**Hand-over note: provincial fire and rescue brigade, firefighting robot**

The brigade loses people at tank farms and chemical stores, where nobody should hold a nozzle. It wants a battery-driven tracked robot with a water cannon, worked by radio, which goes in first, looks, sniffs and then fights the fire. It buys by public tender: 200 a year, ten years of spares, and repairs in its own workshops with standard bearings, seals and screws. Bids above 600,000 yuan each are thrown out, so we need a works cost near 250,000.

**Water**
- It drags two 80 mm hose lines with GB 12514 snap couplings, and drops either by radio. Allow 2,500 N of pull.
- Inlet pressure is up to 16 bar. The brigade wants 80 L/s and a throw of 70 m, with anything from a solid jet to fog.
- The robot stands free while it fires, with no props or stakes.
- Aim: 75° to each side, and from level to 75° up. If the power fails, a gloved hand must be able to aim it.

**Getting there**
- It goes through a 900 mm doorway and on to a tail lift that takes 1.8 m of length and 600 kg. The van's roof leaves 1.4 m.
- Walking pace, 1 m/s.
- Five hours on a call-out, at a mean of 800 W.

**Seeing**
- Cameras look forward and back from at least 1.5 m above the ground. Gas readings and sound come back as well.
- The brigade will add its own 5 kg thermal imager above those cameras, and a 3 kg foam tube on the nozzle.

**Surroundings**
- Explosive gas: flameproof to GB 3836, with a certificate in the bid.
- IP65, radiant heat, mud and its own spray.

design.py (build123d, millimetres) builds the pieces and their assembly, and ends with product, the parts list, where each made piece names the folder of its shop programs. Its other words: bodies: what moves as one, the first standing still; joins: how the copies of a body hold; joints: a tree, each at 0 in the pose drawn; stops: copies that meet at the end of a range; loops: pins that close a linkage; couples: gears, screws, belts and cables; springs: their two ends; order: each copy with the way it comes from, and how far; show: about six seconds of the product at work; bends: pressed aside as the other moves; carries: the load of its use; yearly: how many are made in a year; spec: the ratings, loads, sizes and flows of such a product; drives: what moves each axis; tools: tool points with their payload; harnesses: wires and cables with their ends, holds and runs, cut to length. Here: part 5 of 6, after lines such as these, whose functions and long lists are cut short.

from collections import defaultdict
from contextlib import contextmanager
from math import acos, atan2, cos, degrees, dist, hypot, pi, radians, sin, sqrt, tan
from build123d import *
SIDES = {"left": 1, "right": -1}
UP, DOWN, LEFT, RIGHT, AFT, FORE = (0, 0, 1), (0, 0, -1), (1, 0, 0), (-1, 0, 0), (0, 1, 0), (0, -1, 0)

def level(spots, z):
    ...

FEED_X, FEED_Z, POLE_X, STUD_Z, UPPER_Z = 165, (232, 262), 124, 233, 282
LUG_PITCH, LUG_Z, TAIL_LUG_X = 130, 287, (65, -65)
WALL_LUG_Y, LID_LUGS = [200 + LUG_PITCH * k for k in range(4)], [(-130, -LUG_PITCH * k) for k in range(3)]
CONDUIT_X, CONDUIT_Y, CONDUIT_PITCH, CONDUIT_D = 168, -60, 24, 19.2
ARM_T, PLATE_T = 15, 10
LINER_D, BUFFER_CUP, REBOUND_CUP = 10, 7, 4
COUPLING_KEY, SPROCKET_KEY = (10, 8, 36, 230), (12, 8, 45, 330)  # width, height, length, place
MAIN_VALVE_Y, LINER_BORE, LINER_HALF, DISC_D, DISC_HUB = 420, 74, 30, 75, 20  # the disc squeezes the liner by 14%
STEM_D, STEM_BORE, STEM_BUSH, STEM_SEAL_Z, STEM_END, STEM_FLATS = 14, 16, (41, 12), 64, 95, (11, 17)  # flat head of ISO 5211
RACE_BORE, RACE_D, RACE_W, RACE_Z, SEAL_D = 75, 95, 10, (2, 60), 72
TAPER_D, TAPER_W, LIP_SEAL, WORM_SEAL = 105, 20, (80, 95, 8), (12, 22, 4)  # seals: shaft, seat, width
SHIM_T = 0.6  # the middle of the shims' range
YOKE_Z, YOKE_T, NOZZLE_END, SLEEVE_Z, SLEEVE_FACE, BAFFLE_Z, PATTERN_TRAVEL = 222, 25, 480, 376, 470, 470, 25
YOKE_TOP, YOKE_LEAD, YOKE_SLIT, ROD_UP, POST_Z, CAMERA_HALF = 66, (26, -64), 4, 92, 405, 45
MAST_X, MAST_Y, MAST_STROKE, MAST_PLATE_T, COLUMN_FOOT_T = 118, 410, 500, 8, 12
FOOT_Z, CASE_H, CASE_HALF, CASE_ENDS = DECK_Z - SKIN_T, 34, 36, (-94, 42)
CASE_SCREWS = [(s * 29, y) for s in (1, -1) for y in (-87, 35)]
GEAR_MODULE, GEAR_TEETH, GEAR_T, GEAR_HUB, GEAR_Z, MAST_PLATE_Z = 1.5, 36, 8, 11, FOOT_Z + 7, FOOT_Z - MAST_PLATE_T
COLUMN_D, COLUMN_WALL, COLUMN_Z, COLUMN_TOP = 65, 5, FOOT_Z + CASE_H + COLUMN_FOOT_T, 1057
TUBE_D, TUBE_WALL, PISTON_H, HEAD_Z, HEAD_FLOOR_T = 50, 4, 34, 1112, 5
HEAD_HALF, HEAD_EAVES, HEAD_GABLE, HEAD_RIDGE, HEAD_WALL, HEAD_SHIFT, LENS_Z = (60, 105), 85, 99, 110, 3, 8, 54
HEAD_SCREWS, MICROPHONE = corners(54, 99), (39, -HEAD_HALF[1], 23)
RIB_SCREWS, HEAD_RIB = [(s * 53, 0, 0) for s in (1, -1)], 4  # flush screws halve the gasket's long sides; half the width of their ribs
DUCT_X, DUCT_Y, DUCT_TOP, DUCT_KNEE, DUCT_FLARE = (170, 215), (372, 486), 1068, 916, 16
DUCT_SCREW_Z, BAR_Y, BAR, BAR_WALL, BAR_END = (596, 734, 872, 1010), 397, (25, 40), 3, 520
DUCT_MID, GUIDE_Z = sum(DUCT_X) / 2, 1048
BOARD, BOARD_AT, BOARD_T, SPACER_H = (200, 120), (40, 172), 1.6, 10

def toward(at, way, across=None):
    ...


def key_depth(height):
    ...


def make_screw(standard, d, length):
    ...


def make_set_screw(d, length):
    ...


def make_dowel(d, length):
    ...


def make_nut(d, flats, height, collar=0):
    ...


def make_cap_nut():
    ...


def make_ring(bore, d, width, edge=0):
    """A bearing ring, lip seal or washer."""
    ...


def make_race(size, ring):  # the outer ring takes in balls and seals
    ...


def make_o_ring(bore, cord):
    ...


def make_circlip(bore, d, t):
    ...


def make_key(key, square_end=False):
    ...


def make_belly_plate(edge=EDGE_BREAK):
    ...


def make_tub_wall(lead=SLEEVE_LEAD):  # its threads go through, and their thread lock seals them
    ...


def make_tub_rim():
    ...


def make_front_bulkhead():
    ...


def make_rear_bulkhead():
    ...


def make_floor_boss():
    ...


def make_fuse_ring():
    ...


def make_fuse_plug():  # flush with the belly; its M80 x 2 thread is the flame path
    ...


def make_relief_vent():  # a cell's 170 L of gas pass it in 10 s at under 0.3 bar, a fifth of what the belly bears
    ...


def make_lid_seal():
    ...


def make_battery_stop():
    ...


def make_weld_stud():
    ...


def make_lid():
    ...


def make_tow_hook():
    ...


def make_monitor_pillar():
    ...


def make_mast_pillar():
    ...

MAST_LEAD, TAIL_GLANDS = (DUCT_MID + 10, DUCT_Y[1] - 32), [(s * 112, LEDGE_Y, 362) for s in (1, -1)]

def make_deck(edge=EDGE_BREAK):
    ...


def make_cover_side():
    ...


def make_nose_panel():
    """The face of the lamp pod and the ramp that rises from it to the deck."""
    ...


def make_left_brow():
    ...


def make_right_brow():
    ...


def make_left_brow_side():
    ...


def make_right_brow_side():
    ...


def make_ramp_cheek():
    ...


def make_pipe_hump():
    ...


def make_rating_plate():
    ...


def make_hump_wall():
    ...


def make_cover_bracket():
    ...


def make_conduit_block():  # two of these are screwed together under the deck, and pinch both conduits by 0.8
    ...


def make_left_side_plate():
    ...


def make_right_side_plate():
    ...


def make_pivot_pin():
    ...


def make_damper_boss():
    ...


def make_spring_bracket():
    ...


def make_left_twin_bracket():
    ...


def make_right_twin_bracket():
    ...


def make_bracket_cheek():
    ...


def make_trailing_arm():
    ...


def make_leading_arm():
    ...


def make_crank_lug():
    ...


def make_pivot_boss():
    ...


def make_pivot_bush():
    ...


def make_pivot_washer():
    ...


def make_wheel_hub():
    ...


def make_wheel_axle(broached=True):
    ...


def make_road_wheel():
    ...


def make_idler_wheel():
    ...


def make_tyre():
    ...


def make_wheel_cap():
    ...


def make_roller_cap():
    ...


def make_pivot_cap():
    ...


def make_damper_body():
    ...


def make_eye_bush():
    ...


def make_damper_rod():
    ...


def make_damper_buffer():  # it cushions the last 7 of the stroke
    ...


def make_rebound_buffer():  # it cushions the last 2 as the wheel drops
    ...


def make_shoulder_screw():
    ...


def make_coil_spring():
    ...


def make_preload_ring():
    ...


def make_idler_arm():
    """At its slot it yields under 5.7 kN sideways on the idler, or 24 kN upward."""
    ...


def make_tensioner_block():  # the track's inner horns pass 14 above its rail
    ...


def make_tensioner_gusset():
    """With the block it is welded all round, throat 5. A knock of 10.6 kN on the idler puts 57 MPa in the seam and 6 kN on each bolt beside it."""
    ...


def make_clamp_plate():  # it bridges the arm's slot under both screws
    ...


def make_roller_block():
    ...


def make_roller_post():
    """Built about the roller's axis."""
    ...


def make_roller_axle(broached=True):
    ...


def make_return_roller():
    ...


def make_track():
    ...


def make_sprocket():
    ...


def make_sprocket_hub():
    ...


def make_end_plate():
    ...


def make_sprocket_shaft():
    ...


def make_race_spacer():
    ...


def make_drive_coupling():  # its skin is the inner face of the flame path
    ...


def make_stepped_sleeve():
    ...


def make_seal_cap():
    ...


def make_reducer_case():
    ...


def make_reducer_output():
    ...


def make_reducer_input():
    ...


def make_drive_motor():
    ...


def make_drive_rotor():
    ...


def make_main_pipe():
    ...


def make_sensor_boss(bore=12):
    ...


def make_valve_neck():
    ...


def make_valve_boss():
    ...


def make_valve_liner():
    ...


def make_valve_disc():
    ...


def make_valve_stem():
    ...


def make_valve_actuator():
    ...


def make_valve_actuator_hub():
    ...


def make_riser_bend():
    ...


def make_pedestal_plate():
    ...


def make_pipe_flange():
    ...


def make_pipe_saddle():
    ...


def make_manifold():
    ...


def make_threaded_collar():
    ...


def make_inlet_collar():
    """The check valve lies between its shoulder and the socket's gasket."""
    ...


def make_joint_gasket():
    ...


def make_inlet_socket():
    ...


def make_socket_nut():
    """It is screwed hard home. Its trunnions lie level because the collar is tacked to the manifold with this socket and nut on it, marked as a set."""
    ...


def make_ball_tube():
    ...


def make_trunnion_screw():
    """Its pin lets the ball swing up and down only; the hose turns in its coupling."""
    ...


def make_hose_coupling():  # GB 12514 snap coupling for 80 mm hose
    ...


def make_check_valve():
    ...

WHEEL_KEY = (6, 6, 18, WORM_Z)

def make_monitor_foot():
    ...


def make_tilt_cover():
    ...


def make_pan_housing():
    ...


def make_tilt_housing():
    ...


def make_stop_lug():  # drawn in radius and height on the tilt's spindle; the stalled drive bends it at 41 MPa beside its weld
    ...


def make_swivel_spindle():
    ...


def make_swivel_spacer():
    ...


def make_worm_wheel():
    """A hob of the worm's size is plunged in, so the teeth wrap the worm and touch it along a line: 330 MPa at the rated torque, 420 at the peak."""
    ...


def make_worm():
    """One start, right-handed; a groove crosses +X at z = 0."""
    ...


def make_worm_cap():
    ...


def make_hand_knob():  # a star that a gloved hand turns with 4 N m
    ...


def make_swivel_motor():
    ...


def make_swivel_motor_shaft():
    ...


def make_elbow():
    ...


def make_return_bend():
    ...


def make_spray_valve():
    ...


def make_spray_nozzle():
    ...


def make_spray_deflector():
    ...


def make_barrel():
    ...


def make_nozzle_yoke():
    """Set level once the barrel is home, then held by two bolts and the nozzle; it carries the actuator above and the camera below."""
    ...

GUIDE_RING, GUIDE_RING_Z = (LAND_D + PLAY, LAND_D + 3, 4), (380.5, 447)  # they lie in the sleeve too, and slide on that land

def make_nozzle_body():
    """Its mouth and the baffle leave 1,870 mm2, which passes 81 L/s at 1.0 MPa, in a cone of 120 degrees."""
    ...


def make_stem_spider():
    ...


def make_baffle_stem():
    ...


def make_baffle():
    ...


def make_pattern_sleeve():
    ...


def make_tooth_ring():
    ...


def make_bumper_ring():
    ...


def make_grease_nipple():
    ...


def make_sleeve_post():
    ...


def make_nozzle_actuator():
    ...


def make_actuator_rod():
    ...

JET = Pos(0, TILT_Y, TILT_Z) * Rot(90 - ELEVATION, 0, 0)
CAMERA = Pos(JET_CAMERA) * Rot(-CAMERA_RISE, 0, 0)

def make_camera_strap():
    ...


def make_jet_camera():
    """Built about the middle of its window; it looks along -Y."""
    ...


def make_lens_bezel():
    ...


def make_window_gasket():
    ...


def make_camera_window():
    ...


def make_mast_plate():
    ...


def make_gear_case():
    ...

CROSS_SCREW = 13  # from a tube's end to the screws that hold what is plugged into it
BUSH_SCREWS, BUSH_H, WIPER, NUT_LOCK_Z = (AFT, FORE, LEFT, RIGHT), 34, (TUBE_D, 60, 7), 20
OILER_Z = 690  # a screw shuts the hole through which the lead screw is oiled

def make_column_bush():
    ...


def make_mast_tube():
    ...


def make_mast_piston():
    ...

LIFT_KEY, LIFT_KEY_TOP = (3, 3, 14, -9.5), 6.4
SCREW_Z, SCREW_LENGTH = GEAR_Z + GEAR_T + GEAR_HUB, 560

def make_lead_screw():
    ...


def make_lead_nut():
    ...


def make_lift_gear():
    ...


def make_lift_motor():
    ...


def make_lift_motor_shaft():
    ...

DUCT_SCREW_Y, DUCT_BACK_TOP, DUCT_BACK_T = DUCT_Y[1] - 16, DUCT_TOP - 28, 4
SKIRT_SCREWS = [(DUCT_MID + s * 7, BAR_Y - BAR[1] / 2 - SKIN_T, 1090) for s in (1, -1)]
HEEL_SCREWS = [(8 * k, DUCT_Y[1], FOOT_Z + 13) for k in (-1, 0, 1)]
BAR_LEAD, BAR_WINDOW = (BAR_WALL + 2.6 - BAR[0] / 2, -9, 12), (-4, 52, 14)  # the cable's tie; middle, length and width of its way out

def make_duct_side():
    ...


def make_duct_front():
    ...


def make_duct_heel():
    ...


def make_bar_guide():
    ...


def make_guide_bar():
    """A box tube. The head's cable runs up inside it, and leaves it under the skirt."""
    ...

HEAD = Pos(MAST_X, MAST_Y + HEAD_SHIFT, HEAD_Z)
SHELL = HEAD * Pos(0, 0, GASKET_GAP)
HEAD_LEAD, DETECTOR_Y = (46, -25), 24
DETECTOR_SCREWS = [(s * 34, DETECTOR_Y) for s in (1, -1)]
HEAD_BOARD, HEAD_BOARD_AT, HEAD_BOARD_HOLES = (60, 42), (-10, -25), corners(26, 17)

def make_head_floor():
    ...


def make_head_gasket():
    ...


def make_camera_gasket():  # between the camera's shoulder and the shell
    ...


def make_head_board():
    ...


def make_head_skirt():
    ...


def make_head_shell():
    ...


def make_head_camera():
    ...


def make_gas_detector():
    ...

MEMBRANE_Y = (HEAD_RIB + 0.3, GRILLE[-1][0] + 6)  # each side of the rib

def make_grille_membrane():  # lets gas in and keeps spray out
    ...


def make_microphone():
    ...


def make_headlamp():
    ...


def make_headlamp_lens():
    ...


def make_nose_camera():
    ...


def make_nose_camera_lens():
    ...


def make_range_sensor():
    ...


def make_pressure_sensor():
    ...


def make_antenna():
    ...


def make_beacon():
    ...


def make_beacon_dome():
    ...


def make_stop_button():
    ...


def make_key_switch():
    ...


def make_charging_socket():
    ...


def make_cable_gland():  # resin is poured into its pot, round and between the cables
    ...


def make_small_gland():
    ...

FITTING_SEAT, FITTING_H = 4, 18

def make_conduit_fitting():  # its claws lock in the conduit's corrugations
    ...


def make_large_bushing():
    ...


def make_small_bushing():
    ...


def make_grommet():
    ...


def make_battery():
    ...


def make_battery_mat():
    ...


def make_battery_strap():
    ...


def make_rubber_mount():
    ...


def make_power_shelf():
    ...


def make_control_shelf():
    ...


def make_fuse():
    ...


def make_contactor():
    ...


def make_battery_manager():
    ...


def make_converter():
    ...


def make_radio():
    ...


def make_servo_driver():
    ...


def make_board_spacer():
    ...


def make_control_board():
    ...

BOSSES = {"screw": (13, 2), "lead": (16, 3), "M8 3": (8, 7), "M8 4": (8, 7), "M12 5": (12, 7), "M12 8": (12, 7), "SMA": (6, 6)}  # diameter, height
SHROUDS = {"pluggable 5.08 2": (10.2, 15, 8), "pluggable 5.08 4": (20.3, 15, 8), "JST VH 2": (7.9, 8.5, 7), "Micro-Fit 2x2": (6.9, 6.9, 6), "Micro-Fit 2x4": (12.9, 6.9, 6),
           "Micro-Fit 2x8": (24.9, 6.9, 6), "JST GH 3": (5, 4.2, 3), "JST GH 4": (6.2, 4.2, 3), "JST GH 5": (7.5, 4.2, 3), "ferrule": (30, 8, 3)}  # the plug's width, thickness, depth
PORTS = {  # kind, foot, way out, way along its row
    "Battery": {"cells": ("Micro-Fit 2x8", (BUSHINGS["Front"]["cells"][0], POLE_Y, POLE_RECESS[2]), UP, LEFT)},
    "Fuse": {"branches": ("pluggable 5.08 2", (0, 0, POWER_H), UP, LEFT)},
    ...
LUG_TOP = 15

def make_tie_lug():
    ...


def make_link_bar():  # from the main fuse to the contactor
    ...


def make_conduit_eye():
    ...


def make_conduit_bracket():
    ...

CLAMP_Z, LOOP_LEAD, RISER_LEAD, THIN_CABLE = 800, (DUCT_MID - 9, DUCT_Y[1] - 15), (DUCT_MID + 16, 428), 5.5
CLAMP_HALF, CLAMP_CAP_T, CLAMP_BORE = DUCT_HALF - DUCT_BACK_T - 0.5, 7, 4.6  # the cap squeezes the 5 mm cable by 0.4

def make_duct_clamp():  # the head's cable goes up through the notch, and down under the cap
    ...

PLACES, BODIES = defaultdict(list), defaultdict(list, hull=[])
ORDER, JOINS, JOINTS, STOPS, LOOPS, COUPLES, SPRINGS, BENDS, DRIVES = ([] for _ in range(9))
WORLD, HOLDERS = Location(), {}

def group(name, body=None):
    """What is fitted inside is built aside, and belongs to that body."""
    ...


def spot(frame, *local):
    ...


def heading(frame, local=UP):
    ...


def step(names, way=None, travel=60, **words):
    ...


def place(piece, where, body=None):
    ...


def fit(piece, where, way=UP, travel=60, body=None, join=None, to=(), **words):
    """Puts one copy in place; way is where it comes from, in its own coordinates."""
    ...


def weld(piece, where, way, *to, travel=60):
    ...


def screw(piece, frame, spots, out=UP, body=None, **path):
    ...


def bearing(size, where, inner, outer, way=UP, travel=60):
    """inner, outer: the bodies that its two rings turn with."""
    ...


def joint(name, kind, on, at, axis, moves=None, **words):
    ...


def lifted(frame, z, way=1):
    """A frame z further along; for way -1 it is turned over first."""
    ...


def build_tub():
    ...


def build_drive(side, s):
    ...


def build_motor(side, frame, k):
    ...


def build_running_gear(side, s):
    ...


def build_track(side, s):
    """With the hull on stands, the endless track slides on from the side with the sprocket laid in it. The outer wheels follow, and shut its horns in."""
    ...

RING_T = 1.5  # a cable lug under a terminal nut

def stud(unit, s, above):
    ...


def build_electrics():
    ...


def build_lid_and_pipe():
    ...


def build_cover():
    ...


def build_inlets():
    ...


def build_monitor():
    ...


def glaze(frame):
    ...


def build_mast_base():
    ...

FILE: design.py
def build_head():
    HOLDERS["head floor"] = fit("Small gland", HEAD * Pos(HEAD_LEAD) * Rot(0, 0, 30))
    fit("Head gasket", HEAD)
    fit("Gas detector", HEAD)
    step([place("Screw seal", HEAD * Pos(at)) for at in level(DETECTOR_SCREWS, -HEAD_FLOOR_T - 1)], DOWN, 12)
    screw("Cap screw M4x12", HEAD, level(DETECTOR_SCREWS, -HEAD_FLOOR_T - 1), DOWN)
    board = HEAD * Pos(*HEAD_BOARD_AT, SPACER_H)  # spacers, gland and microphone are set with thread sealant
    step([place("Board spacer", board * Pos(p)) for p in level(HEAD_BOARD_HOLES, -SPACER_H)], UP)
    fit("Head board", board)
    screw("Cap screw M3x6", board, level(HEAD_BOARD_HOLES, BOARD_T))
    with group("head", "mast"):
        shell = fit("Head shell", SHELL, None)
        for s in (-1, 1):
            for y in (sum(MEMBRANE_Y) / 2, -sum(MEMBRANE_Y) / 2):
                fit("Grille membrane", SHELL * toward((s * (HEAD_HALF[0] - HEAD_WALL), y, 0), (-s, 0, 0), (0, -s, 0)), None, join="glue", to=[shell], path=[(-s * 5, 0, 0), (0, 0, -100)])
            lens = SHELL * toward((0, s * HEAD_HALF[1], LENS_Z), (0, s, 0), UP)
            fit("Camera gasket", lifted(lens, HEAD_WALL, -1), None, path=[(0, -s * 5, 0), (0, 0, -100)])
            fit("Head camera", lens, None, path=[(0, -s * 16, 0), (0, 0, -100)])
            glaze(lens)
        fit("Microphone", SHELL * toward(MICROPHONE, FORE))
    step("@head", UP, 90)
    screw("Button screw M4x16", HEAD, level(HEAD_SCREWS, -HEAD_FLOOR_T), DOWN)
    screw("Countersunk screw M4x16", HEAD, level(RIB_SCREWS, -HEAD_FLOOR_T), DOWN)


def build_mast():
    foot, column = Pos(MAST_X, MAST_Y, FOOT_Z), Pos(MAST_X, MAST_Y, COLUMN_Z)
    with group("lead screw", "lift screw"):
        case = fit("Gear case", foot, None, body="hull")
        _, outer = bearing("6001", lifted(foot, CASE_H - 8), "lift screw", "hull")
        JOINS.append([outer, case, "press"])
    with group("head frame", "mast"):
        floor = fit("Head floor", HEAD, None)
        weld("Mast tube", lifted(column, PISTON_H), DOWN, floor)
        weld("Guide bar", Pos(DUCT_MID, BAR_Y, BAR_END), DOWN, floor)
        weld("Head skirt", HEAD, LEFT, floor, travel=80)
        screw("Button screw M4x10", WORLD, SKIRT_SCREWS, FORE)
        build_head()
        with group("column bush", "hull"):
            bush = fit("Column bush", Pos(MAST_X, MAST_Y, COLUMN_TOP), None)
            fit("Mast wiper", Pos(MAST_X, MAST_Y, COLUMN_TOP + BUSH_H - WIPER[2]), join="press", to=[bush])
        step("@column bush", DOWN, 600)
        with group("piston"):
            piston = fit("Mast piston", column, None)
            unit = [place("Lead screw", Pos(MAST_X, MAST_Y, SCREW_Z), "lift screw"), place("Lead nut", column)]
            step(unit, DOWN, 580)
            screw("Set screw M5x12", column, [(0, 30 / 2 + 12, NUT_LOCK_Z)], AFT)
        step("@piston", DOWN, 560)
        for s in (1, -1):
            screw("Set screw M5x10, thread lock", column, [(0, s * (TUBE_D / 2 - 0.5), PISTON_H + CROSS_SCREW)], (0, s, 0))
        with group("column", "hull"):
            weld("Mast column", column, UP, fit("Column foot", lifted(foot, CASE_H), None))
            screw("Button screw M4x5", WORLD, [(MAST_X, MAST_Y - COLUMN_D / 2, OILER_Z)], FORE)
        step("@column", DOWN, 620)
        for way in BUSH_SCREWS:
            screw("Set screw M5x6, thread lock", Pos(MAST_X, MAST_Y, COLUMN_TOP - CROSS_SCREW), [Vector(way) * (COLUMN_D / 2 - 0.8)], way, "hull")
        step("@lead screw", DOWN)
        fit("Lift key", Pos(MAST_X + 10 / 2 - key_depth(LIFT_KEY[1]), MAST_Y, SCREW_Z + LIFT_KEY[3]), None, body="lift screw", path=[(4, 0, 0), (0, 0, -60)])
        wheel_copy = fit("Lift gear", Pos(MAST_X, MAST_Y, GEAR_Z), DOWN, body="lift screw")
        fit("Gear nut, thread lock", toward((MAST_X, MAST_Y, GEAR_Z), DOWN), body="lift screw")
    step("@head frame", UP, 640)
    screw("Cap screw M5x55", column, level(CASE_SCREWS, 0), path=[(0, 0, 60), (0, 15, 0), (-200, 0, 0)])
    fit("Clamp cap", Pos(DUCT_MID, 0, CLAMP_Z), AFT, 30)
    screw("Button screw M4x16", WORLD, [(DUCT_MID, LOOP_LEAD[1] + CLAMP_CAP_T, CLAMP_Z)], AFT)
    fit("Duct back", Pos(DUCT_MID, 0, 0), AFT, 30)
    screw("Button screw M4x12", Pos(DUCT_MID, 0, 0), HEEL_SCREWS, AFT)
    for s, x in zip((-1, 1), DUCT_X):
        screw("Button screw M4x6", WORLD, [(x, DUCT_SCREW_Y, z) for z in DUCT_SCREW_Z], (s, 0, 0))
    joint("lift", "slide", "hull", column.position, UP, "mast", range=[0, MAST_STROKE])
    joint("lift screw", "hinge", "hull", column.position, UP)
    COUPLES.append({"follows": "lift screw", "drive": "lift", "ratio": -360 / 4, "between": unit, "unit": True})
    COUPLES.append({"follows": "lift pinion", "drive": "lift screw", "ratio": -1, "between": ["Lift gear-1", wheel_copy]})
    STOPS.extend([{"joint": "lift", "at": 0, "between": [piston, "Column foot-1"]}, {"joint": "lift", "at": MAST_STROKE, "between": [piston, bush]}])


def build_robot():
    build_tub()
    for side, s in SIDES.items():
        build_running_gear(side, s)
    flanges = {side: build_drive(side, s) for side, s in SIDES.items()}
    for k, side in enumerate(SIDES):
        build_motor(side, flanges[side], k)
    build_electrics()
    build_lid_and_pipe()
    build_mast_base()
    build_cover()
    for side, s in SIDES.items():
        build_track(side, s)
    build_inlets()
    build_monitor()
    build_mast()


def from_the_hull_out(joints):
    """The joints in the order of their tree."""
    carrier = {j["moves"]: j["on"] for j in joints}
    depth = lambda body: body in carrier and 1 + depth(carrier[body])
    return sorted(joints, key=lambda j: depth(j["moves"]))


def copies(piece, shape):
    return [where * shape for where in PLACES[piece]]


build_robot()


# ======== Wiring
# 48 V, 92 A: battery > main fuse 125 A > link bar > contactor > two servo drivers, and back through the battery manager, all in 25 mm2 silicone for 132 A.
# 48 V, 6 A: branch fuse > key switch > converter. The charging socket has the other branch fuse, 10 A.
# 24 V, 12 A: converter > board > relay > four bridges and the main valve. Each other lead has a resettable fuse of its own, each signal from outside
# bears 24 V, and the mast has an RS485 port to itself, so that a burnt lead stops nothing else.
# Track motors: phases, and encoder with brake, from their servo drivers, which take RS485 and RUN from the board.
# The drivers hold the battery's current to 100 A, so that more than the rated torque comes at less speed.
# The bridges of pan, lift and tilt limit at 3.2 A, the nozzle's at 0.94 A.
# In the M12 plugs of pan and tilt each motor core is bridged to a spare pin, so that two pins share it
# Switched outputs: main valve, with its set point and its place, spray valve, headlamps, contactor coil, beacons, and each hose release.
# Inputs: four cameras, each on a twisted pair, through the video switch and its buffer to the radio; range, pressure, gases and microphone.
# The stop button makes RUN, which feeds the coils of contactor and relay and enables the drivers: without it all drives are dead, the brakes fall in and the main valve shuts.
# Every lead to the cover, the monitor, the inlets and the head parts at a plug, so these come off whole.
BUS, HEAD_BUS = ["BUS_A", "BUS_B"], ["HEAD_A", "HEAD_B"]
PLUGS = {"supply": ["+24V", "+24V", "GND", "GND"],
         "pan": ["PAN_1", "PAN_2", "PAN_FEED", "GND", "PAN_A", "PAN_B"],
         "lift": ["LIFT_1", "LIFT_2", "LIFT_FEED", "GND", "LIFT_A", "LIFT_B"],
         "turret": ["TILT_1", "TILT_2", "TILT_FEED", "GND", "TILT_A", "TILT_B", "VALVE_FEED", "VALVE"],
         "barrel": ["FOG_1", "FOG_2", "FOG_FEED", "FOG_PLACE", "GND", "JET_FEED", "GND", "VIDEO_1", "GND"],
         "nose": ["LAMPS_FEED", "LAMPS", "LAMPS_FEED", "LAMPS", "NOSE_FEED", "GND", "VIDEO_2", "GND", "NOSE_FEED", "GND", "RANGE"],
         "head": ["HEAD_FEED", "GND", *HEAD_BUS, "VIDEO_3", "GND", "VIDEO_4", "GND", "AUDIO", "GND"],
         "radio": ["RADIO_FEED", "GND", *BUS, "VIDEO", "GND", "SOUND", "GND"],
         "contactor": ["RUN", "COIL", *BUS, "GND"],
         "tail": ["BEACONS_FEED", "BEACONS", "BEACONS_FEED", "BEACONS"],
         "left drive": ["RUN", "GND", *BUS], "right drive": ["RUN", "GND", *BUS],
         "left release": ["LEFT_HOSE_FEED", "LEFT_HOSE"], "right release": ["RIGHT_HOSE_FEED", "RIGHT_HOSE"],
         "stop": ["STOP_FEED", "RUN"], "pressure": ["PRESSURE_FEED", "PRESSURE", "GND"],
         "main valve": ["WATER_FEED", "WATER", "WATER_SET", "GND", "WATER_PLACE", "GND", "GND"]}
PLUG_REFS = {name: f"J{k + 1}" for k, name in enumerate(PLUGS)}
# Place on the board, turn, and rows of pins. Each pin-out has a housing of its own size; only left and right share one, and those are wired alike.
HEADERS = {"supply": (-88, -20, 90, 2), "radio": (-88, 18, 90, 1), "tail": (88, 0, 90, 1), "nose": (-70, -44, 0, 2), "contactor": (-36, -44, 0, 1),
           "pan": (0, -44, 0, 2), "turret": (24, -44, 0, 2), "barrel": (50, -44, 0, 2), "lift": (77, -44, 0, 1),
           "pressure": (-78, 44, 0, 1), "right drive": (-56, 44, 0, 2), "stop": (-34, 44, 0, 1), "right release": (-14, 44, 0, 2),
           "left release": (16, 44, 0, 2), "left drive": (40, 44, 0, 2), "head": (71, 44, 0, 1), "main valve": (88, 24, 90, 1)}
# The head's board shares the mast cable out: nets, place and turn of each plug
HEAD_PLUGS = {"trunk": (PLUGS["head"], (0, 0, 90)), "detector": (["HEAD_FEED", "GND", *HEAD_BUS, "GND"], (-16, 8, 0)), "microphone": (["HEAD_FEED", "GND", "AUDIO"], (16, -9, 0)),
              "front": (["HEAD_FEED", "GND", "VIDEO_3", "GND"], (-16, -9, 0)), "rear": (["HEAD_FEED", "GND", "VIDEO_4", "GND"], (16, 8, 0))}
COLOURS = ("brown", "blue", "grey", "violet", "yellow", "green", "white", "orange", "red", "black")
RAIL_COLOURS = {"+24V": "red", "GND": "black"}
SERVICE_LOOP = 320  # from each plug to its gland, so that the lid hangs 170 above the rim while they are plugged
HARNESSES = []


def frame_of(copy):
    piece, _, count = copy.rpartition("-")
    return PLACES[piece][int(count) - 1]

def plug(name):
    apart = {"keyed": "label"} if name.split()[0] in SIDES else {"keyed": "single-row housing"} if HEADERS[name][3] == 1 else {}
    return {"board": "Control board-1", "ref": PLUG_REFS[name], "fitted_in_place": True, **apart}


def head_plug(name, **words):
    return {"board": "Head board-1", "ref": f"J{list(HEAD_PLUGS).index(name) + 1}", **words}


def port(copy, key="back", **words):
    kind, at, out, row = PORTS[copy.rpartition("-")[0]][key]
    frame, mouth = frame_of(copy), Vector(at) + Vector(out) * {**BOSSES, **SHROUDS}[kind][-1]
    return {"on": copy, "by": kind, "at": spot(frame, *mouth), "out": heading(frame, out), "row": heading(frame, row), **words}


def ring_lug(unit, s, out, layer=0):
    return {"on": f"{unit}-1", "by": "ring M6", "at": stud(unit, s, layer * RING_T), "out": out, "row": UP, "fitted_in_place": True}


def gripped(copy, *at, along=UP):
    return {"by": copy, "at": spot(frame_of(copy), *at), "along": heading(frame_of(copy), along)}


def entry(name):
    return gripped(HOLDERS[name], 0, 0, 0)


def tied(row, count, d):
    """Ties round a bundle of that diameter on a row of lugs."""
    lugs = {f"{row} {k}": HOLDERS[row, k] for k in range(count)}
    return {key: {"tie": lug, "at": spot(frame_of(lug), 0, 0, LUG_TOP + d / 2), "along": heading(frame_of(lug), LEFT)} for key, lug in lugs.items()}


def along(ties, pitch=LUG_PITCH):
    return [word for key in ties for word in (pitch, key)][1:]


def cable(kind, d, nets, amps, first=1, end="b"):
    """Its cores run from pin first onward to the far end's pins 1, 2 and so on; the first two carry the amps."""
    return {"kind": kind, "d": d, "from": "a", "to": end, "cores": [[net, str(first + k), str(k + 1), COLOURS[k], amps if k < 2 else 0.05] for k, net in enumerate(nets)]}


def wires(size, nets, amps, first=1, end="b"):
    return [[net, f"a.{first + k}", f"{end}.{k + 1}", f"{size} {RAIL_COLOURS.get(net, COLOURS[k])}", amps] for k, net in enumerate(nets)]


def harness(name, after, ends, runs, holds=(), **contents):
    HARNESSES.append({"name": name, "after": after, "ends": ends, "holds": dict(holds), "runs": runs, **contents})


def to_lid(*through):
    """The service loop from a plug, by these places, up into its gland."""
    return ["a", SERVICE_LOOP, *through, "lid"]


def covered(cover, *via):
    return {"via": list(via), "cover": cover}


EMPTY_TUB, WIRED = "Beacon-2", "Control board-1"


def wire_power():
    for key, unit, s, net, colour in (("plus", "Fuse", 1, "BATTERY+", "red"), ("minus", "Battery manager", -1, "BATTERY-", "black")):
        harness(f"Battery {key}", "@Power shelf", {"a": ring_lug("Battery", s, AFT), "b": ring_lug(unit, s, FORE)}, [["a", 66, "wall", 48, "b"]], {"wall": entry(key)},
                wires=[[net, "a.1", "b.1", f"25 mm2 silicone {colour}", 98]])
    ends = {end: port(f"{unit}-1", "cells", fitted_in_place=True) for end, unit in (("a", "Battery"), ("b", "Battery manager"))}
    harness("Cell sensing", "@Power shelf", ends, [["a", 97, "wall", 64, "b"]], {"wall": entry("cells")},
            cables=[{"kind": "16x0.14 cable", "d": 7.5, "from": "a", "to": "b", "amps": 0.1}])
    for k, (side, s) in enumerate(SIDES.items()):
        driver, motor, name = f"Servo driver-{k + 1}", f"Drive motor-{k + 1}", side.capitalize()
        for pole, unit, end, net, colour, z, lengths in (("plus", "Contactor", -1, "+48V", "red", FEED_Z[0], (195, 185)), ("minus", "Battery manager", 1, "0V", "black", FEED_Z[1], (255, 140))):
            harness(f"{name} drive {pole}", WIRED, {"a": ring_lug(unit, end, (0.5 * s, 0.87, 0), k), "b": port(driver, (pole, s))},
                    [["a", lengths[k], (s * 125, 48, z + 3), "wall", 215, "b"]], {"wall": entry((pole, s))}, wires=[[net, "a.1", "b.1", f"25 mm2 silicone {colour}", 46]])
        harness(f"{name} motor phases", WIRED, {"a": port(driver, "phases", pitch=10), "b": port(motor, ("phases", s), pitch=10)}, [["a", 77, "b"]],
                wires=wires("10 mm2 silicone", [f"{side.upper()}_{phase}" for phase in "UVW"], 46))
        feedback = [f"{side.upper()}_{net}" for net in ("BRAKE+", "BRAKE-", "5V", "0V", "DATA+", "DATA-")]
        harness(f"{name} encoder and brake", WIRED, {"a": port(driver, "encoder"), "b": port(motor, ("encoder", s))}, [["a", 79, "b"]],
                cables=[cable("6x0.25 screened cable", 5, feedback, 0.6)])
        harness(f"{name} drive control", WIRED, {"a": plug(f"{side} drive"), "b": port(driver, "control")}, [["a", (170, 235)[k], (s * 110, 262, 262), "b"]],
                cables=[cable("4x0.25 screened cable", 4.2, PLUGS[f"{side} drive"], 0.05)])
    harness("Board supply", WIRED, {"a": plug("supply"), "b": port("Converter-1", "out")}, [covered("sleeve", "a", 90, "b")], wires=wires("AWG18", PLUGS["supply"], 4.5))
    ends = {"fuse": port("Fuse-1", "branches", keyed="coding pin"), "manager": port("Battery manager-1", "branches", keyed="coding pin"),
            "converter": port("Converter-1", "in", fitted_in_place=True), "key": port("Key switch-1", after=EMPTY_TUB), "socket": port("Charging socket-1", after=EMPTY_TUB)}
    ties = tied("right", len(WALL_LUG_Y), 8)
    holds = {"meet": {"at": (-95, 40, UPPER_Z + 6), "along": (-0.7, 0.7, 0)}, "wall": entry("service"), "fork": {"at": (-114, 105, UPPER_Z), "along": (-0.4, 0.9, 0)},
             **ties, "tail": {"at": (-120, 630, UPPER_Z), "along": LEFT}}
    runs = [["fuse", 230, (0, 24, 292), "meet"], ["manager", 70, (-80, 22, 275), "meet"], ["fork", 75, "converter"], ["tail", 85, "socket"], ["tail", 150, (-40, 626, 278), "key"],
            covered("braid", "meet", 41, "wall", 31, "fork", 135, *along(ties), 100, "tail")]
    harness("Service", WIRED, ends, runs, holds, wires=[
        ["KEY", "fuse.1", "key.1", "1.5 mm2 red", 6], ["ON", "key.2", "converter.1", "1.5 mm2 orange", 6], ["0V", "manager.1", "converter.2", "1.5 mm2 black", 6],
        ["CHARGE", "fuse.2", "socket.1", "1.5 mm2 brown", 10], ["0V", "manager.2", "socket.2", "1.5 mm2 blue", 10]])


def wire_tub():
    nets = PLUGS["contactor"]
    harness("Contactor", WIRED, {"a": plug("contactor"), "b": port("Contactor-1", "coil"), "data": port("Battery manager-1", "data")},
            [covered("sleeve", "a", 125, "wall", 68, "fork"), ["fork", 47, "b"], ["fork", 150, (-30, -18, 280), "data"]],
            {"wall": entry("contactor"), "fork": {"at": (30, 12, 274), "along": (-0.5, -0.85, 0)}},
            wires=wires("AWG20", nets[:2], 0.2), cables=[cable("3x0.25 screened cable", 4.4, nets[2:5], 0.05, 3, "data")])
    nets, ties, across = PLUGS["tail"], tied("left", len(WALL_LUG_Y), 4.8), tied("tail", len(TAIL_LUG_X), 3.2)
    harness("Tail", WIRED, {"a": plug("tail"), **{side: port(f"Beacon-{k + 1}", after=EMPTY_TUB) for k, side in enumerate(SIDES)}},
            [covered("braid", "a", 145, *along(ties), 27, "fork"), ["fork", 45, "left"], ["fork", 145, *along(across), 130, "right"]],
            {**ties, **across, "fork": {"at": (190, 615, 280), "along": AFT}},
            wires=[w for k, end in enumerate(SIDES) for w in wires("AWG22", nets[2 * k:2 * k + 2], 0.3, 2 * k + 1, end)])
    harness("Radio link", WIRED, {"a": plug("radio"), "b": port("Radio-1", "link")}, [["a", 125, "b"]], cables=[cable("4x2x0.14 screened twisted-pair cable", 4.6, PLUGS["radio"], 0.7)])


def wire_cover():
    nets, ties = PLUGS["nose"], tied("lid", len(LID_LUGS), 8)
    units = {"left": "Headlamp-1", "right": "Headlamp-2", "camera": "Nose camera-1", "range": "Range sensor-1"}
    harness("Nose", WIRED, {"a": plug("nose"), **{key: port(unit, keyed="label") for key, unit in units.items()}},
            [covered("sleeve", *to_lid((15, 160, 258), (-25, 205, 270), (-65, 165, 276)), 155, *along(ties), 180, "fork"), ["fork", 150, "left"], ["fork", 120, "right"], ["fork", 90, "camera"], ["fork", 110, "range"]],
            {"lid": entry("nose"), **ties, "fork": {"at": (-20, -385, 362), "along": FORE}},
            wires=wires("AWG22", nets[:2], 0.3, 1, "left") + wires("AWG22", nets[2:4], 0.3, 3, "right"),
            cables=[cable("2x2x0.14 screened twisted-pair cable", 4, nets[4:8], 0.1, 5, "camera"), cable("3x0.14 screened cable", 3.6, nets[8:], 0.1, 9, "range")])
    for key, antenna, way in (("data", "Antenna-1", [*to_lid((-70, 150, 285), (-30, 195, 285), (-65, 240, 280)), 490, (-85, 280, 425), (-20, 395, 428), (30, 430, 428)]),
                              ("video", "Antenna-2", [*to_lid((-125, 225, 275), (-110, 295, 270), (-150, 300, 280)), 360, (-190, 300, 375), (-190, 470, 375)])):
        harness(f"{key.capitalize()} aerial", WIRED, {"a": port("Radio-1", key, fitted_in_place=True, keyed="label"), "b": port(antenna, exit=FORE)},
                [[*way, "b"]], {"lid": entry(key)}, cables=[{"kind": "RG58 coax", "d": 5, "from": "a", "to": "b", "amps": 0.2}])
    harness("Stop", WIRED, {"a": plug("stop"), "b": port("Stop button-1")}, [[*to_lid((0, 280, 245), (-45, 300, 285), (-85, 255, 292)), 230, (-150, 160, 390), "b"]],
            {"lid": entry("stop")}, cables=[cable("2x0.34 cable", 4.4, PLUGS["stop"], 0.3)])
    harness("Pressure", WIRED, {"a": plug("pressure"), "b": port("Pressure sensor-1")}, [[*to_lid((-10, 195, 250), (-10, 130, 245), (-80, 105, 262)), 115, "b"]],
            {"lid": entry("pressure")}, cables=[cable("3x0.25 screened cable", 4.4, PLUGS["pressure"], 0.02)])
    harness("Main valve", WIRED, {"a": plug("main valve"), "b": port("Valve actuator-1", "front", after="@pipe")},
            [["a", SERVICE_LOOP + 120, (80, 140, 275), (0, 120, 295), (-120, 155, 265), "lid", 150, "b"]],
            {"lid": entry("main valve")}, cables=[cable("7x0.25 screened cable", 5.4, PLUGS["main valve"], 1)])
    for k, (side, s) in enumerate(SIDES.items()):
        key = f"{side} release"
        harness(key.capitalize(), WIRED, {"a": plug(key), "b": port(f"Hose coupling-{k + 1}", "lock", after="@inlets", fitted_in_place=True)},
                [[*to_lid((20 + s * 10, 290, 235), (s * 30, 335, 280), (s * 62, 290, 296)), 425, (s * 55, 330, 395), (s * 52, MAIN_VALVE_Y, 398), (s * 58, 490, 390), "tail"], covered("white sleeve", "tail", 320, (s * 90, 680, 420), (s * 30, 750, 440), "b")],
                {"lid": entry(key), "tail": entry((side, "tail"))}, cables=[cable("2x0.34 robot cable", 4.4, PLUGS[key], 0.4)])


def wire_monitor():
    motor_cable, conduit = "6x0.34 screened robot cable", "white conduit 14"
    harness("Pan", WIRED, {"a": plug("pan"), "b": port("Swivel motor-1", "end", after="@turret", exit=DOWN, fitted_in_place=True)},
            [[*to_lid((25, 180, 245), (50, 245, 260), (85, 220, 275)), 235, "deck", 46, "b"]],
            {"lid": entry("pan"), "deck": gripped("Grommet-1", 0, 0, -1)}, cables=[cable(motor_cable, 5.4, PLUGS["pan"], 2)])
    nets = PLUGS["turret"]
    harness("Turret", WIRED, {"a": plug("turret"), "b": port("Swivel motor-2", "side", after="Spray valve-1", fitted_in_place=True),
                              "valve": port("Spray valve-1", "side", after="Spray valve-1", exit=(0.6, -0.8, 0), fitted_in_place=True)},
            [covered("sleeve", *to_lid((60, 175, 240), (100, 210, 255), (125, 165, 275)), 235, "deck"),
             covered(conduit, "deck", 417, (150, -120, 600), (130, -165, 635), (75, -125, 595), "eye"),
             covered("sleeve", "eye", 125, (-44, -100, 625), "fork"), ["fork", 150, "b"], ["fork", 150, (-62, -40, 680), "valve"]],
            {"lid": entry("turret"), "deck": gripped("Conduit block-1", -CONDUIT_PITCH / 2, 0, -6), "eye": gripped(HOLDERS["turret conduit"], 0, 0, FITTING_SEAT + 2),
             "fork": {"at": (-50, -100, 660), "along": UP}},
            cables=[cable(motor_cable, 5.4, nets[:6], 2), cable("2x0.25 robot cable", 3, nets[6:], 0.2, 7, "valve")])
    nets = PLUGS["barrel"]
    harness("Barrel", WIRED, {"a": plug("barrel"), "b": port("Nozzle actuator-1", "gland", after="@jet camera", fitted_in_place=True),
                              "camera": port("Jet camera-1", "side", after="@jet camera", exit=heading(CAMERA, AFT), fitted_in_place=True)},
            [covered("sleeve", *to_lid((95, 175, 235), (140, 208, 268), (165, 165, 282)), 232, "deck"),
             covered(conduit, "deck", 620, (185, -130, 585), (180, -215, 618), (130, -290, 520), (50, -280, 515), "eye"),
             ["eye", 160, spot(CAMERA, -42, 114, -12), "camera"], covered("grey sleeve", "eye", 106, "yoke", 290, spot(JET, 85, -25, 300), spot(JET, 125, 15, 350), "b")],
            {"lid": entry("barrel"), "deck": gripped("Conduit block-1", CONDUIT_PITCH / 2, 0, -6), "eye": gripped(HOLDERS["barrel conduit"], 0, 0, FITTING_SEAT + 2),
             "yoke": gripped("Nozzle yoke-1", *YOKE_LEAD, YOKE_Z + YOKE_T / 2)},
            cables=[cable("5x0.25 robot cable", 4.6, nets[:5], 0.7), cable("2x2x0.14 screened twisted-pair robot cable", 4, nets[5:], 0.15, 6, "camera")])


def wire_mast():
    harness("Lift", WIRED, {"a": plug("lift"), "b": port("Lift motor-1", "side")}, [[*to_lid((150, 180, 240), (150, 275, 275), (115, 285, 285)), 150, "b"]], {"lid": entry("lift")},
            cables=[cable("6x0.34 screened cable", 5.4, PLUGS["lift"], 2)])
    trunk, pair = [cable("5x2x0.08 screened twisted-pair robot cable", 5, PLUGS["head"], 0.4)], {"on": "Duct side-2", "by": "M12 12", "at": (*MAST_LEAD, FOOT_Z + 55), "row": LEFT}
    harness("Head", WIRED, {"a": plug("head"), "b": {**pair, "out": DOWN, "mates": "Mast.a", "after": "@head frame", "fitted_in_place": True}},
            [[*to_lid((95, 165, 262), (50, 180, 290), (65, 225, 288)), 325, (200, 290, 385), (MAST_LEAD[0], 415, 380), "duct", 23, "b"]],
            {"lid": entry("head"), "duct": entry("duct")}, cables=trunk)
    holds = {"clamp": {"by": "Duct clamp-1", "at": (*LOOP_LEAD, CLAMP_Z), "along": UP, "after": "@head frame"}, "floor": entry("head floor"),
             "bar": {"tie": "Guide bar-1", "at": spot(frame_of("Guide bar-1"), *BAR_LEAD), "along": UP}}
    harness("Mast", "Head board-1", {"a": {**pair, "out": UP, "mates": "Head.b", "after": "@head frame"}, "b": head_plug("trunk", fitted_in_place=True)},
            [["a", 392, (*RISER_LEAD, CLAMP_Z - 30), (*RISER_LEAD, CLAMP_Z + 20), (DUCT_MID + 4, 450, CLAMP_Z + 55), "clamp", 420, (185, 430, 485), "bar"],
             covered("sleeve", "bar", 590, (186, 392, 1040), "floor"), ["floor", 136, spot(HEAD, 18, -25, 62), "b"]], holds, cables=trunk)  # the sleeve is of glass fibre and silicone
    for key, unit, length, way in (("front", "Head camera-1", 115, (-26, -30, 66)), ("rear", "Head camera-2", 130, (6, 0, 76)),
                                   ("microphone", "Microphone-1", 125, (30, -48, 50)), ("detector", "Gas detector-1", 50, (-26, -12, 42))):
        harness(f"Head {key}", "Head board-1", {"a": head_plug(key, keyed="label"), "b": port(unit, keyed="label")},
                [covered("twisted", "a", length, spot(HEAD, *way), "b")], wires=wires("AWG26", HEAD_PLUGS[key][0], 0.15))


wire_power()
wire_tub()
wire_cover()
wire_monitor()
wire_mast()

if __name__ == "__main__":
    assembly = Compound(children=[
        *copies("Belly plate", make_belly_plate()),  # Belly plate
        *copies("Floor boss", make_floor_boss()),  # Floor boss
        *copies("Fuse ring", make_fuse_ring()),  # Fuse ring
        *copies("Tub wall", make_tub_wall()),  # Tub wall
        *copies("Tie lug", make_tie_lug()),  # Tie lug
        *copies("Battery stop", make_battery_stop()),  # Battery stop
        *copies("Front bulkhead", make_front_bulkhead()),  # Front bulkhead
        *copies("Rear bulkhead", make_rear_bulkhead()),  # Rear bulkhead
        *copies("Tub rim", make_tub_rim()),  # Tub rim
        *copies("Tow hook", make_tow_hook()),  # Tow hook
        *copies("Large bushing", make_large_bushing()),  # Large bushing
        *copies("Small bushing", make_small_bushing()),  # Small bushing
        *copies("Key switch", make_key_switch()),  # Key switch
        *copies("Panel nut M20", make_nut(20, 24, 5)),  # Panel nut M20
        *copies("Charging socket", make_charging_socket()),  # Charging socket
        *copies("Beacon", make_beacon()),  # Beacon
        *copies("Beacon dome", make_beacon_dome()),  # Beacon dome
        *copies("Left side plate", make_left_side_plate()),  # Left side plate
        *copies("Pivot pin", make_pivot_pin()),  # Pivot pin
        *copies("Damper boss", make_damper_boss()),  # Damper boss
        *copies("Left twin bracket", make_left_twin_bracket()),  # Left twin bracket
        *copies("Bracket cheek", make_bracket_cheek()),  # Bracket cheek
        *copies("Spring bracket", make_spring_bracket()),  # Spring bracket
        *copies("Tensioner block", make_tensioner_block()),  # Tensioner block
        *copies("Tensioner gusset", make_tensioner_gusset()),  # Tensioner gusset
        *copies("Hex bolt M10x45, thread lock", make_screw("ISO4017", 10, 45)),  # Hex bolt M10x45, thread lock
        *copies("Roller block", make_roller_block()),  # Roller block
        *copies("Countersunk screw M10x25, thread lock", make_screw("ISO10642", 10, 25)),  # Countersunk screw M10x25, thread lock
        *copies("Hex bolt M10x20, thread lock", make_screw("ISO4017", 10, 20)),  # Hex bolt M10x20, thread lock
        *copies("Damper body", make_damper_body()),  # Damper body
        *copies("Damper rod", make_damper_rod()),  # Damper rod
        *copies("Damper buffer", make_damper_buffer()),  # Damper buffer
        *copies("Rebound buffer", make_rebound_buffer()),  # Rebound buffer
        *copies("Coil spring", make_coil_spring()),  # Coil spring
        *copies("Preload ring", make_preload_ring()),  # Preload ring
        *copies("Eye bush", make_eye_bush()),  # Eye bush
        *copies("Pivot boss", make_pivot_boss()),  # Pivot boss
        *copies("Leading arm", make_leading_arm()),  # Leading arm
        *copies("Crank lug", make_crank_lug()),  # Crank lug
        *copies("Wheel hub", make_wheel_hub()),  # Wheel hub
        *copies("Eye liner", make_ring(8.05, LINER_D, ARM_T, 0.4)),  # Eye liner
        *copies("Pivot bush", make_pivot_bush()),  # Pivot bush
        *copies("Wheel axle", make_wheel_axle()),  # Wheel axle
        *copies("Bearing 6205 inner", make_race("6205", "inner")),  # Bearing 6205 inner
        *copies("Bearing 6205 outer", make_race("6205", "outer")),  # Bearing 6205 outer
        *copies("Wheel seal", make_ring(32, 52, 7)),  # Wheel seal
        *copies("Road wheel", make_road_wheel()),  # Road wheel
        *copies("Tyre", make_tyre()),  # Tyre
        *copies("Axle nut, thread lock", make_nut(20, 30, 10)),  # Axle nut, thread lock
        *copies("Wheel cap", make_wheel_cap()),  # Wheel cap
        *copies("Button screw M4x16", make_screw("ISO7380", 4, 16)),  # Button screw M4x16
        *copies("Shoulder screw", make_shoulder_screw()),  # Shoulder screw
        *copies("Lock nut M6", make_nut(6, 10, 5.2, 1.8)),  # Lock nut M6
        *copies("Pivot washer", make_pivot_washer()),  # Pivot washer
        *copies("Pivot cap", make_pivot_cap()),  # Pivot cap
        *copies("Button screw M4x12", make_screw("ISO7380", 4, 12)),  # Button screw M4x12
        *copies("Hex bolt M8x50, thread lock", make_screw("ISO4017", 8, 50)),  # Hex bolt M8x50, thread lock
        *copies("Trailing arm", make_trailing_arm()),  # Trailing arm
        *copies("Roller post", make_roller_post()),  # Roller post
        *copies("Bearing 3202 inner", make_race("3202", "inner")),  # Bearing 3202 inner
        *copies("Bearing 3202 outer", make_race("3202", "outer")),  # Bearing 3202 outer
        *copies("Post circlip", make_circlip(30, 37, 1.5)),  # Post circlip
        *copies("Roller axle", make_roller_axle()),  # Roller axle
        *copies("Return roller", make_return_roller()),  # Return roller
        *copies("Roller nut, thread lock", make_nut(12, 18, 6)),  # Roller nut, thread lock
        *copies("Roller cap", make_roller_cap()),  # Roller cap
        *copies("Jack nut", make_nut(8, 13, 6.8)),  # Jack nut
        *copies("Hex bolt M8x70", make_screw("ISO4017", 8, 70)),  # Hex bolt M8x70
        *copies("Hex bolt M10x35, thread lock", make_screw("ISO4017", 10, 35)),  # Hex bolt M10x35, thread lock
        *copies("Idler arm", make_idler_arm()),  # Idler arm
        *copies("Idler wheel", make_idler_wheel()),  # Idler wheel
        *copies("Clamp plate", make_clamp_plate()),  # Clamp plate
        *copies("Cap screw M10x35, thread lock", make_screw("ISO4762", 10, 35)),  # Cap screw M10x35, thread lock
        *copies("Right side plate", make_right_side_plate()),  # Right side plate
        *copies("Right twin bracket", make_right_twin_bracket()),  # Right twin bracket
        *copies("Reducer case", make_reducer_case()),  # Reducer case
        *copies("Reducer input", make_reducer_input()),  # Reducer input
        *copies("Reducer output", make_reducer_output()),  # Reducer output
        *copies("Sprocket shaft", make_sprocket_shaft()),  # Sprocket shaft
        *copies("Race spacer", make_race_spacer()),  # Race spacer
        *copies("Bearing 6008 inner", make_race("6008", "inner")),  # Bearing 6008 inner
        *copies("Bearing 6008 outer", make_race("6008", "outer")),  # Bearing 6008 outer
        *copies("Coupling key", make_key(COUPLING_KEY, square_end=True)),  # Coupling key
        *copies("Sprocket key", make_key(SPROCKET_KEY)),  # Sprocket key
        *copies("Drive coupling", make_drive_coupling()),  # Drive coupling
        *copies("Stepped sleeve", make_stepped_sleeve()),  # Stepped sleeve
        *copies("Wall O-ring", make_o_ring(120, 3)),  # Wall O-ring
        *copies("Cap screw M8x25, thread lock", make_screw("ISO4762", 8, 25)),  # Cap screw M8x25, thread lock
        *copies("Bonded seal", make_ring(8.7, 14, 1)),  # Bonded seal
        *copies("Cap screw M8x80, thread lock", make_screw("ISO4762", 8, 80)),  # Cap screw M8x80, thread lock
        *copies("Seal cap", make_seal_cap()),  # Seal cap
        *copies("Shaft seal", make_ring(55, 68, 8)),  # Shaft seal
        *copies("Button screw M5x16", make_screw("ISO7380", 5, 16)),  # Button screw M5x16
        *copies("Drive motor", make_drive_motor()),  # Drive motor
        *copies("Drive rotor", make_drive_rotor()),  # Drive rotor
        *copies("Battery mat", make_battery_mat()),  # Battery mat
        *copies("Battery", make_battery()),  # Battery
        *copies("Battery strap", make_battery_strap()),  # Battery strap
        *copies("Cap screw M6x12", make_screw("ISO4762", 6, 12)),  # Cap screw M6x12
        *copies("Rubber mount", make_rubber_mount()),  # Rubber mount
        *copies("Power shelf", make_power_shelf()),  # Power shelf
        *copies("Fuse", make_fuse()),  # Fuse
        *copies("Cap screw M4x10", make_screw("ISO4762", 4, 10)),  # Cap screw M4x10
        *copies("Contactor", make_contactor()),  # Contactor
        *copies("Battery manager", make_battery_manager()),  # Battery manager
        *copies("Control shelf", make_control_shelf()),  # Control shelf
        *copies("Converter", make_converter()),  # Converter
        *copies("Radio", make_radio()),  # Radio
        *copies("Servo driver", make_servo_driver()),  # Servo driver
        *copies("Board spacer", make_board_spacer()),  # Board spacer
        *copies("Control board", make_control_board()),  # Control board
        *copies("Cap screw M3x6", make_screw("ISO4762", 3, 6)),  # Cap screw M3x6
        *copies("Link bar", make_link_bar()),  # Link bar
        *copies("Terminal nut", make_nut(6, 10, 5.2, 1.8)),  # Terminal nut
        *copies("Fuse plug", make_fuse_plug()),  # Fuse plug
        *copies("Plug O-ring", make_o_ring(80, 3)),  # Plug O-ring
        *copies("Lid", make_lid()),  # Lid
        *copies("Mast pillar", make_mast_pillar()),  # Mast pillar
        *copies("Monitor pillar", make_monitor_pillar()),  # Monitor pillar
        *copies("Weld stud", make_weld_stud()),  # Weld stud
        *copies("Cover bracket", make_cover_bracket()),  # Cover bracket
        *copies("Lid seal", make_lid_seal()),  # Lid seal
        *copies("Cable gland", make_cable_gland()),  # Cable gland
        *copies("Small gland", make_small_gland()),  # Small gland
        *copies("Relief vent", make_relief_vent()),  # Relief vent
        *copies("Cap screw M8x20", make_screw("ISO4762", 8, 20)),  # Cap screw M8x20
        *copies("Main pipe", make_main_pipe()),  # Main pipe
        *copies("Riser bend", make_riser_bend()),  # Riser bend
        *copies("Pedestal plate", make_pedestal_plate()),  # Pedestal plate
        *copies("Pipe flange", make_pipe_flange()),  # Pipe flange
        *copies("Pipe saddle", make_pipe_saddle()),  # Pipe saddle
        *copies("Sensor boss", make_sensor_boss()),  # Sensor boss
        *copies("Valve boss", make_valve_boss()),  # Valve boss
        *copies("Valve neck", make_valve_neck()),  # Valve neck
        *copies("Stem bush", make_ring(STEM_D, STEM_BORE, STEM_BUSH[1])),  # Stem bush
        *copies("Valve liner", make_valve_liner()),  # Valve liner
        *copies("Valve disc", make_valve_disc()),  # Valve disc
        *copies("Valve stem", make_valve_stem()),  # Valve stem
        *copies("Valve O-ring", make_o_ring(12, 2)),  # Valve O-ring
        *copies("Button screw M6x16, thread lock", make_screw("ISO7380", 6, 16)),  # Button screw M6x16, thread lock
        *copies("Valve actuator", make_valve_actuator()),  # Valve actuator
        *copies("Valve actuator hub", make_valve_actuator_hub()),  # Valve actuator hub
        *copies("Cap screw M6x100, thread lock", make_screw("ISO4762", 6, 100)),  # Cap screw M6x100, thread lock
        *copies("Pressure sensor", make_pressure_sensor()),  # Pressure sensor
        *copies("Countersunk screw M8x25", make_screw("ISO10642", 8, 25)),  # Countersunk screw M8x25
        *copies("Lock nut M8", make_nut(8, 13, 6.8, 2.4)),  # Lock nut M8
        *copies("Mast plate", make_mast_plate()),  # Mast plate
        *copies("Duct side", make_duct_side()),  # Duct side
        *copies("Duct front", make_duct_front()),  # Duct front
        *copies("Duct heel", make_duct_heel()),  # Duct heel
        *copies("Lift motor", make_lift_motor()),  # Lift motor
        *copies("Lift motor shaft", make_lift_motor_shaft()),  # Lift motor shaft
        *copies("Lift gear", make_lift_gear()),  # Lift gear
        *copies("Gear nut, thread lock", make_nut(8, 13, 4)),  # Gear nut, thread lock
        *copies("Bar guide", make_bar_guide()),  # Bar guide
        *copies("Duct clamp", make_duct_clamp()),  # Duct clamp
        *copies("Button screw M4x10", make_screw("ISO7380", 4, 10)),  # Button screw M4x10
        *copies("Deck", make_deck()),  # Deck
        *copies("Cover side", make_cover_side()),  # Cover side
        *copies("Nose panel", make_nose_panel()),  # Nose panel
        *copies("Ramp cheek", make_ramp_cheek()),  # Ramp cheek
        *copies("Left brow side", make_left_brow_side()),  # Left brow side
        *copies("Left brow", make_left_brow()),  # Left brow
        *copies("Right brow side", make_right_brow_side()),  # Right brow side
        *copies("Right brow", make_right_brow()),  # Right brow
        *copies("Pipe hump", make_pipe_hump()),  # Pipe hump
        *copies("Hump wall", make_hump_wall()),  # Hump wall
        *copies("Rating plate", make_rating_plate()),  # Rating plate
        *copies("Headlamp", make_headlamp()),  # Headlamp
        *copies("Headlamp lens", make_headlamp_lens()),  # Headlamp lens
        *copies("Panel nut M36", make_nut(36, 41, 5)),  # Panel nut M36
        *copies("Nose camera", make_nose_camera()),  # Nose camera
        *copies("Nose camera lens", make_nose_camera_lens()),  # Nose camera lens
        *copies("Panel nut M24", make_nut(24, 30, 5)),  # Panel nut M24
        *copies("Range sensor", make_range_sensor()),  # Range sensor
        *copies("Panel nut M16", make_nut(16, 22, 5)),  # Panel nut M16
        *copies("Stop button", make_stop_button()),  # Stop button
        *copies("Antenna", make_antenna()),  # Antenna
        *copies("Conduit block", make_conduit_block()),  # Conduit block
        *copies("Cap screw M4x25", make_screw("ISO4762", 4, 25)),  # Cap screw M4x25
        *copies("Grommet", make_grommet()),  # Grommet
        *copies("Button screw M5x8", make_screw("ISO7380", 5, 8)),  # Button screw M5x8
        *copies("Sprocket hub", make_sprocket_hub()),  # Sprocket hub
        *copies("Sprocket", make_sprocket()),  # Sprocket
        *copies("Track", make_track()),  # Track
        *copies("End plate", make_end_plate()),  # End plate
        *copies("Hex bolt M12x25, thread lock", make_screw("ISO4017", 12, 25)),  # Hex bolt M12x25, thread lock
        *copies("Manifold", make_manifold()),  # Manifold
        *copies("Inlet collar", make_inlet_collar()),  # Inlet collar
        *copies("Check valve", make_check_valve()),  # Check valve
        *copies("Joint gasket", make_joint_gasket()),  # Joint gasket
        *copies("Inlet socket", make_inlet_socket()),  # Inlet socket
        *copies("Set screw M5x6, thread lock", make_set_screw(5, 6)),  # Set screw M5x6, thread lock
        *copies("Ball O-ring", make_o_ring(92, 3)),  # Ball O-ring
        *copies("Socket nut", make_socket_nut()),  # Socket nut
        *copies("Ball tube", make_ball_tube()),  # Ball tube
        *copies("Trunnion screw, thread lock", make_trunnion_screw()),  # Trunnion screw, thread lock
        *copies("Hose coupling", make_hose_coupling()),  # Hose coupling
        *copies("Flange O-ring", make_o_ring(86, 3)),  # Flange O-ring
        *copies("Hex bolt M10x25", make_screw("ISO4017", 10, 25)),  # Hex bolt M10x25
        *copies("Monitor foot", make_monitor_foot()),  # Monitor foot
        *copies("Hex bolt M8x20", make_screw("ISO4017", 8, 20)),  # Hex bolt M8x20
        *copies("Swivel spindle", make_swivel_spindle()),  # Swivel spindle
        *copies("Elbow", make_elbow()),  # Elbow
        *copies("Return bend", make_return_bend()),  # Return bend
        *copies("Tilt cover", make_tilt_cover()),  # Tilt cover
        *copies("Conduit eye", make_conduit_eye()),  # Conduit eye
        *copies("Pan housing", make_pan_housing()),  # Pan housing
        *copies("Swivel seal", make_ring(*LIP_SEAL)),  # Swivel seal
        *copies("Grease nipple", make_grease_nipple()),  # Grease nipple
        *copies("Bearing 32915 inner", make_race("32915", "inner")),  # Bearing 32915 inner
        *copies("Bearing 32915 outer", make_race("32915", "outer")),  # Bearing 32915 outer
        *copies("Swivel spacer", make_swivel_spacer()),  # Swivel spacer
        *copies("Spindle shim", make_ring(RACE_BORE + 0.2, 95, SHIM_T)),  # Spindle shim
        *copies("Wheel key", make_key(WHEEL_KEY)),  # Wheel key
        *copies("Worm wheel", make_worm_wheel()),  # Worm wheel
        *copies("Bearing 6815 inner", make_race("6815", "inner")),  # Bearing 6815 inner
        *copies("Bearing 6815 outer", make_race("6815", "outer")),  # Bearing 6815 outer
        *copies("Spindle circlip", make_circlip(72, 82, 2.5)),  # Spindle circlip
        *copies("Worm", make_worm()),  # Worm
        *copies("Bearing 7002 inner", make_race("7002", "inner")),  # Bearing 7002 inner
        *copies("Bearing 7002 outer", make_race("7002", "outer")),  # Bearing 7002 outer
        *copies("Swivel motor", make_swivel_motor()),  # Swivel motor
        *copies("Swivel motor shaft", make_swivel_motor_shaft()),  # Swivel motor shaft
        *copies("Worm shim", make_ring(25, 31.8, SHIM_T)),  # Worm shim
        *copies("Worm cap", make_worm_cap()),  # Worm cap
        *copies("Worm seal", make_ring(*WORM_SEAL)),  # Worm seal
        *copies("Hand knob", make_hand_knob()),  # Hand knob
        *copies("Set screw M5x10, thread lock", make_set_screw(5, 10)),  # Set screw M5x10, thread lock
        *copies("Swivel O-ring", make_o_ring(68, 2.5)),  # Swivel O-ring
        *copies("Race shim", make_ring(87, RACE_D - 0.2, SHIM_T)),  # Race shim
        *copies("Cap screw M6x60", make_screw("ISO4762", 6, 60)),  # Cap screw M6x60
        *copies("Threaded collar", make_threaded_collar()),  # Threaded collar

        *copies("Stop lug", make_stop_lug()),  # Stop lug
        *copies("Tilt housing", make_tilt_housing()),  # Tilt housing
        *copies("Cap screw M6x25", make_screw("ISO4762", 6, 25)),  # Cap screw M6x25
        *copies("Pattern sleeve", make_pattern_sleeve()),  # Pattern sleeve
        *copies("Sleeve O-ring", make_o_ring(99, 3)),  # Sleeve O-ring
        *copies("Tooth ring", make_tooth_ring()),  # Tooth ring
        *copies("Bumper ring", make_bumper_ring()),  # Bumper ring
        *copies("Sleeve post", make_sleeve_post()),  # Sleeve post
        *copies("Barrel", make_barrel()),  # Barrel
        *copies("Nozzle yoke", make_nozzle_yoke()),  # Nozzle yoke
        *copies("Dowel", make_dowel(5, 16)),  # Dowel
        *copies("Conduit bracket", make_conduit_bracket()),  # Conduit bracket
        *copies("Conduit fitting", make_conduit_fitting()),  # Conduit fitting
        *copies("Button screw M5x12, thread lock", make_screw("ISO7380", 5, 12)),  # Button screw M5x12, thread lock
        *copies("Hex bolt M8x20, thread lock", make_screw("ISO4017", 8, 20)),  # Hex bolt M8x20, thread lock
        *copies("Nozzle body", make_nozzle_body()),  # Nozzle body
        *copies("Stem spider", make_stem_spider()),  # Stem spider
        *copies("Baffle stem", make_baffle_stem()),  # Baffle stem
        *copies("Baffle nut", make_nut(12, 18, 10.8, 3.6)),  # Baffle nut
        *copies("Baffle", make_baffle()),  # Baffle
        *copies("Guide ring", make_circlip(*GUIDE_RING)),  # Guide ring
        *copies("Nozzle actuator", make_nozzle_actuator()),  # Nozzle actuator
        *copies("Actuator rod", make_actuator_rod()),  # Actuator rod
        *copies("Cap screw M6x25, thread lock", make_screw("ISO4762", 6, 25)),  # Cap screw M6x25, thread lock
        *copies("Post nut, thread lock", make_cap_nut()),  # Post nut, thread lock
        *copies("Jet camera", make_jet_camera()),  # Jet camera
        *copies("Window gasket", make_window_gasket()),  # Window gasket
        *copies("Camera window", make_camera_window()),  # Camera window
        *copies("Lens bezel", make_lens_bezel()),  # Lens bezel
        *copies("Camera strap", make_camera_strap()),  # Camera strap
        *copies("Spray valve", make_spray_valve()),  # Spray valve
        *copies("Spray nozzle", make_spray_nozzle()),  # Spray nozzle
        *copies("Spray deflector", make_spray_deflector()),  # Spray deflector
        *copies("Gear case", make_gear_case()),  # Gear case
        *copies("Bearing 6001 inner", make_race("6001", "inner")),  # Bearing 6001 inner
        *copies("Bearing 6001 outer", make_race("6001", "outer")),  # Bearing 6001 outer
        *copies("Head floor", make_head_floor()),  # Head floor
        *copies("Mast tube", make_mast_tube()),  # Mast tube
        *copies("Guide bar", make_guide_bar()),  # Guide bar
        *copies("Head skirt", make_head_skirt()),  # Head skirt
        *copies("Head gasket", make_head_gasket()),  # Head gasket
        *copies("Gas detector", make_gas_detector()),  # Gas detector
        *copies("Screw seal", make_ring(4.5, 7, 1)),  # Screw seal
        *copies("Cap screw M4x12", make_screw("ISO4762", 4, 12)),  # Cap screw M4x12
        *copies("Head board", make_head_board()),  # Head board
        *copies("Head shell", make_head_shell()),  # Head shell
        *copies("Grille membrane", make_grille_membrane()),  # Grille membrane
        *copies("Camera gasket", make_camera_gasket()),  # Camera gasket
        *copies("Head camera", make_head_camera()),  # Head camera
        *copies("Microphone", make_microphone()),  # Microphone
        *copies("Countersunk screw M4x16", make_screw("ISO10642", 4, 16)),  # Countersunk screw M4x16
        *copies("Column bush", make_column_bush()),  # Column bush
        *copies("Mast wiper", make_ring(*WIPER)),  # Mast wiper
        *copies("Mast piston", make_mast_piston()),  # Mast piston
        *copies("Lead screw", make_lead_screw()),  # Lead screw
        *copies("Lead nut", make_lead_nut()),  # Lead nut
        *copies("Set screw M5x12", make_set_screw(5, 12)),  # Set screw M5x12
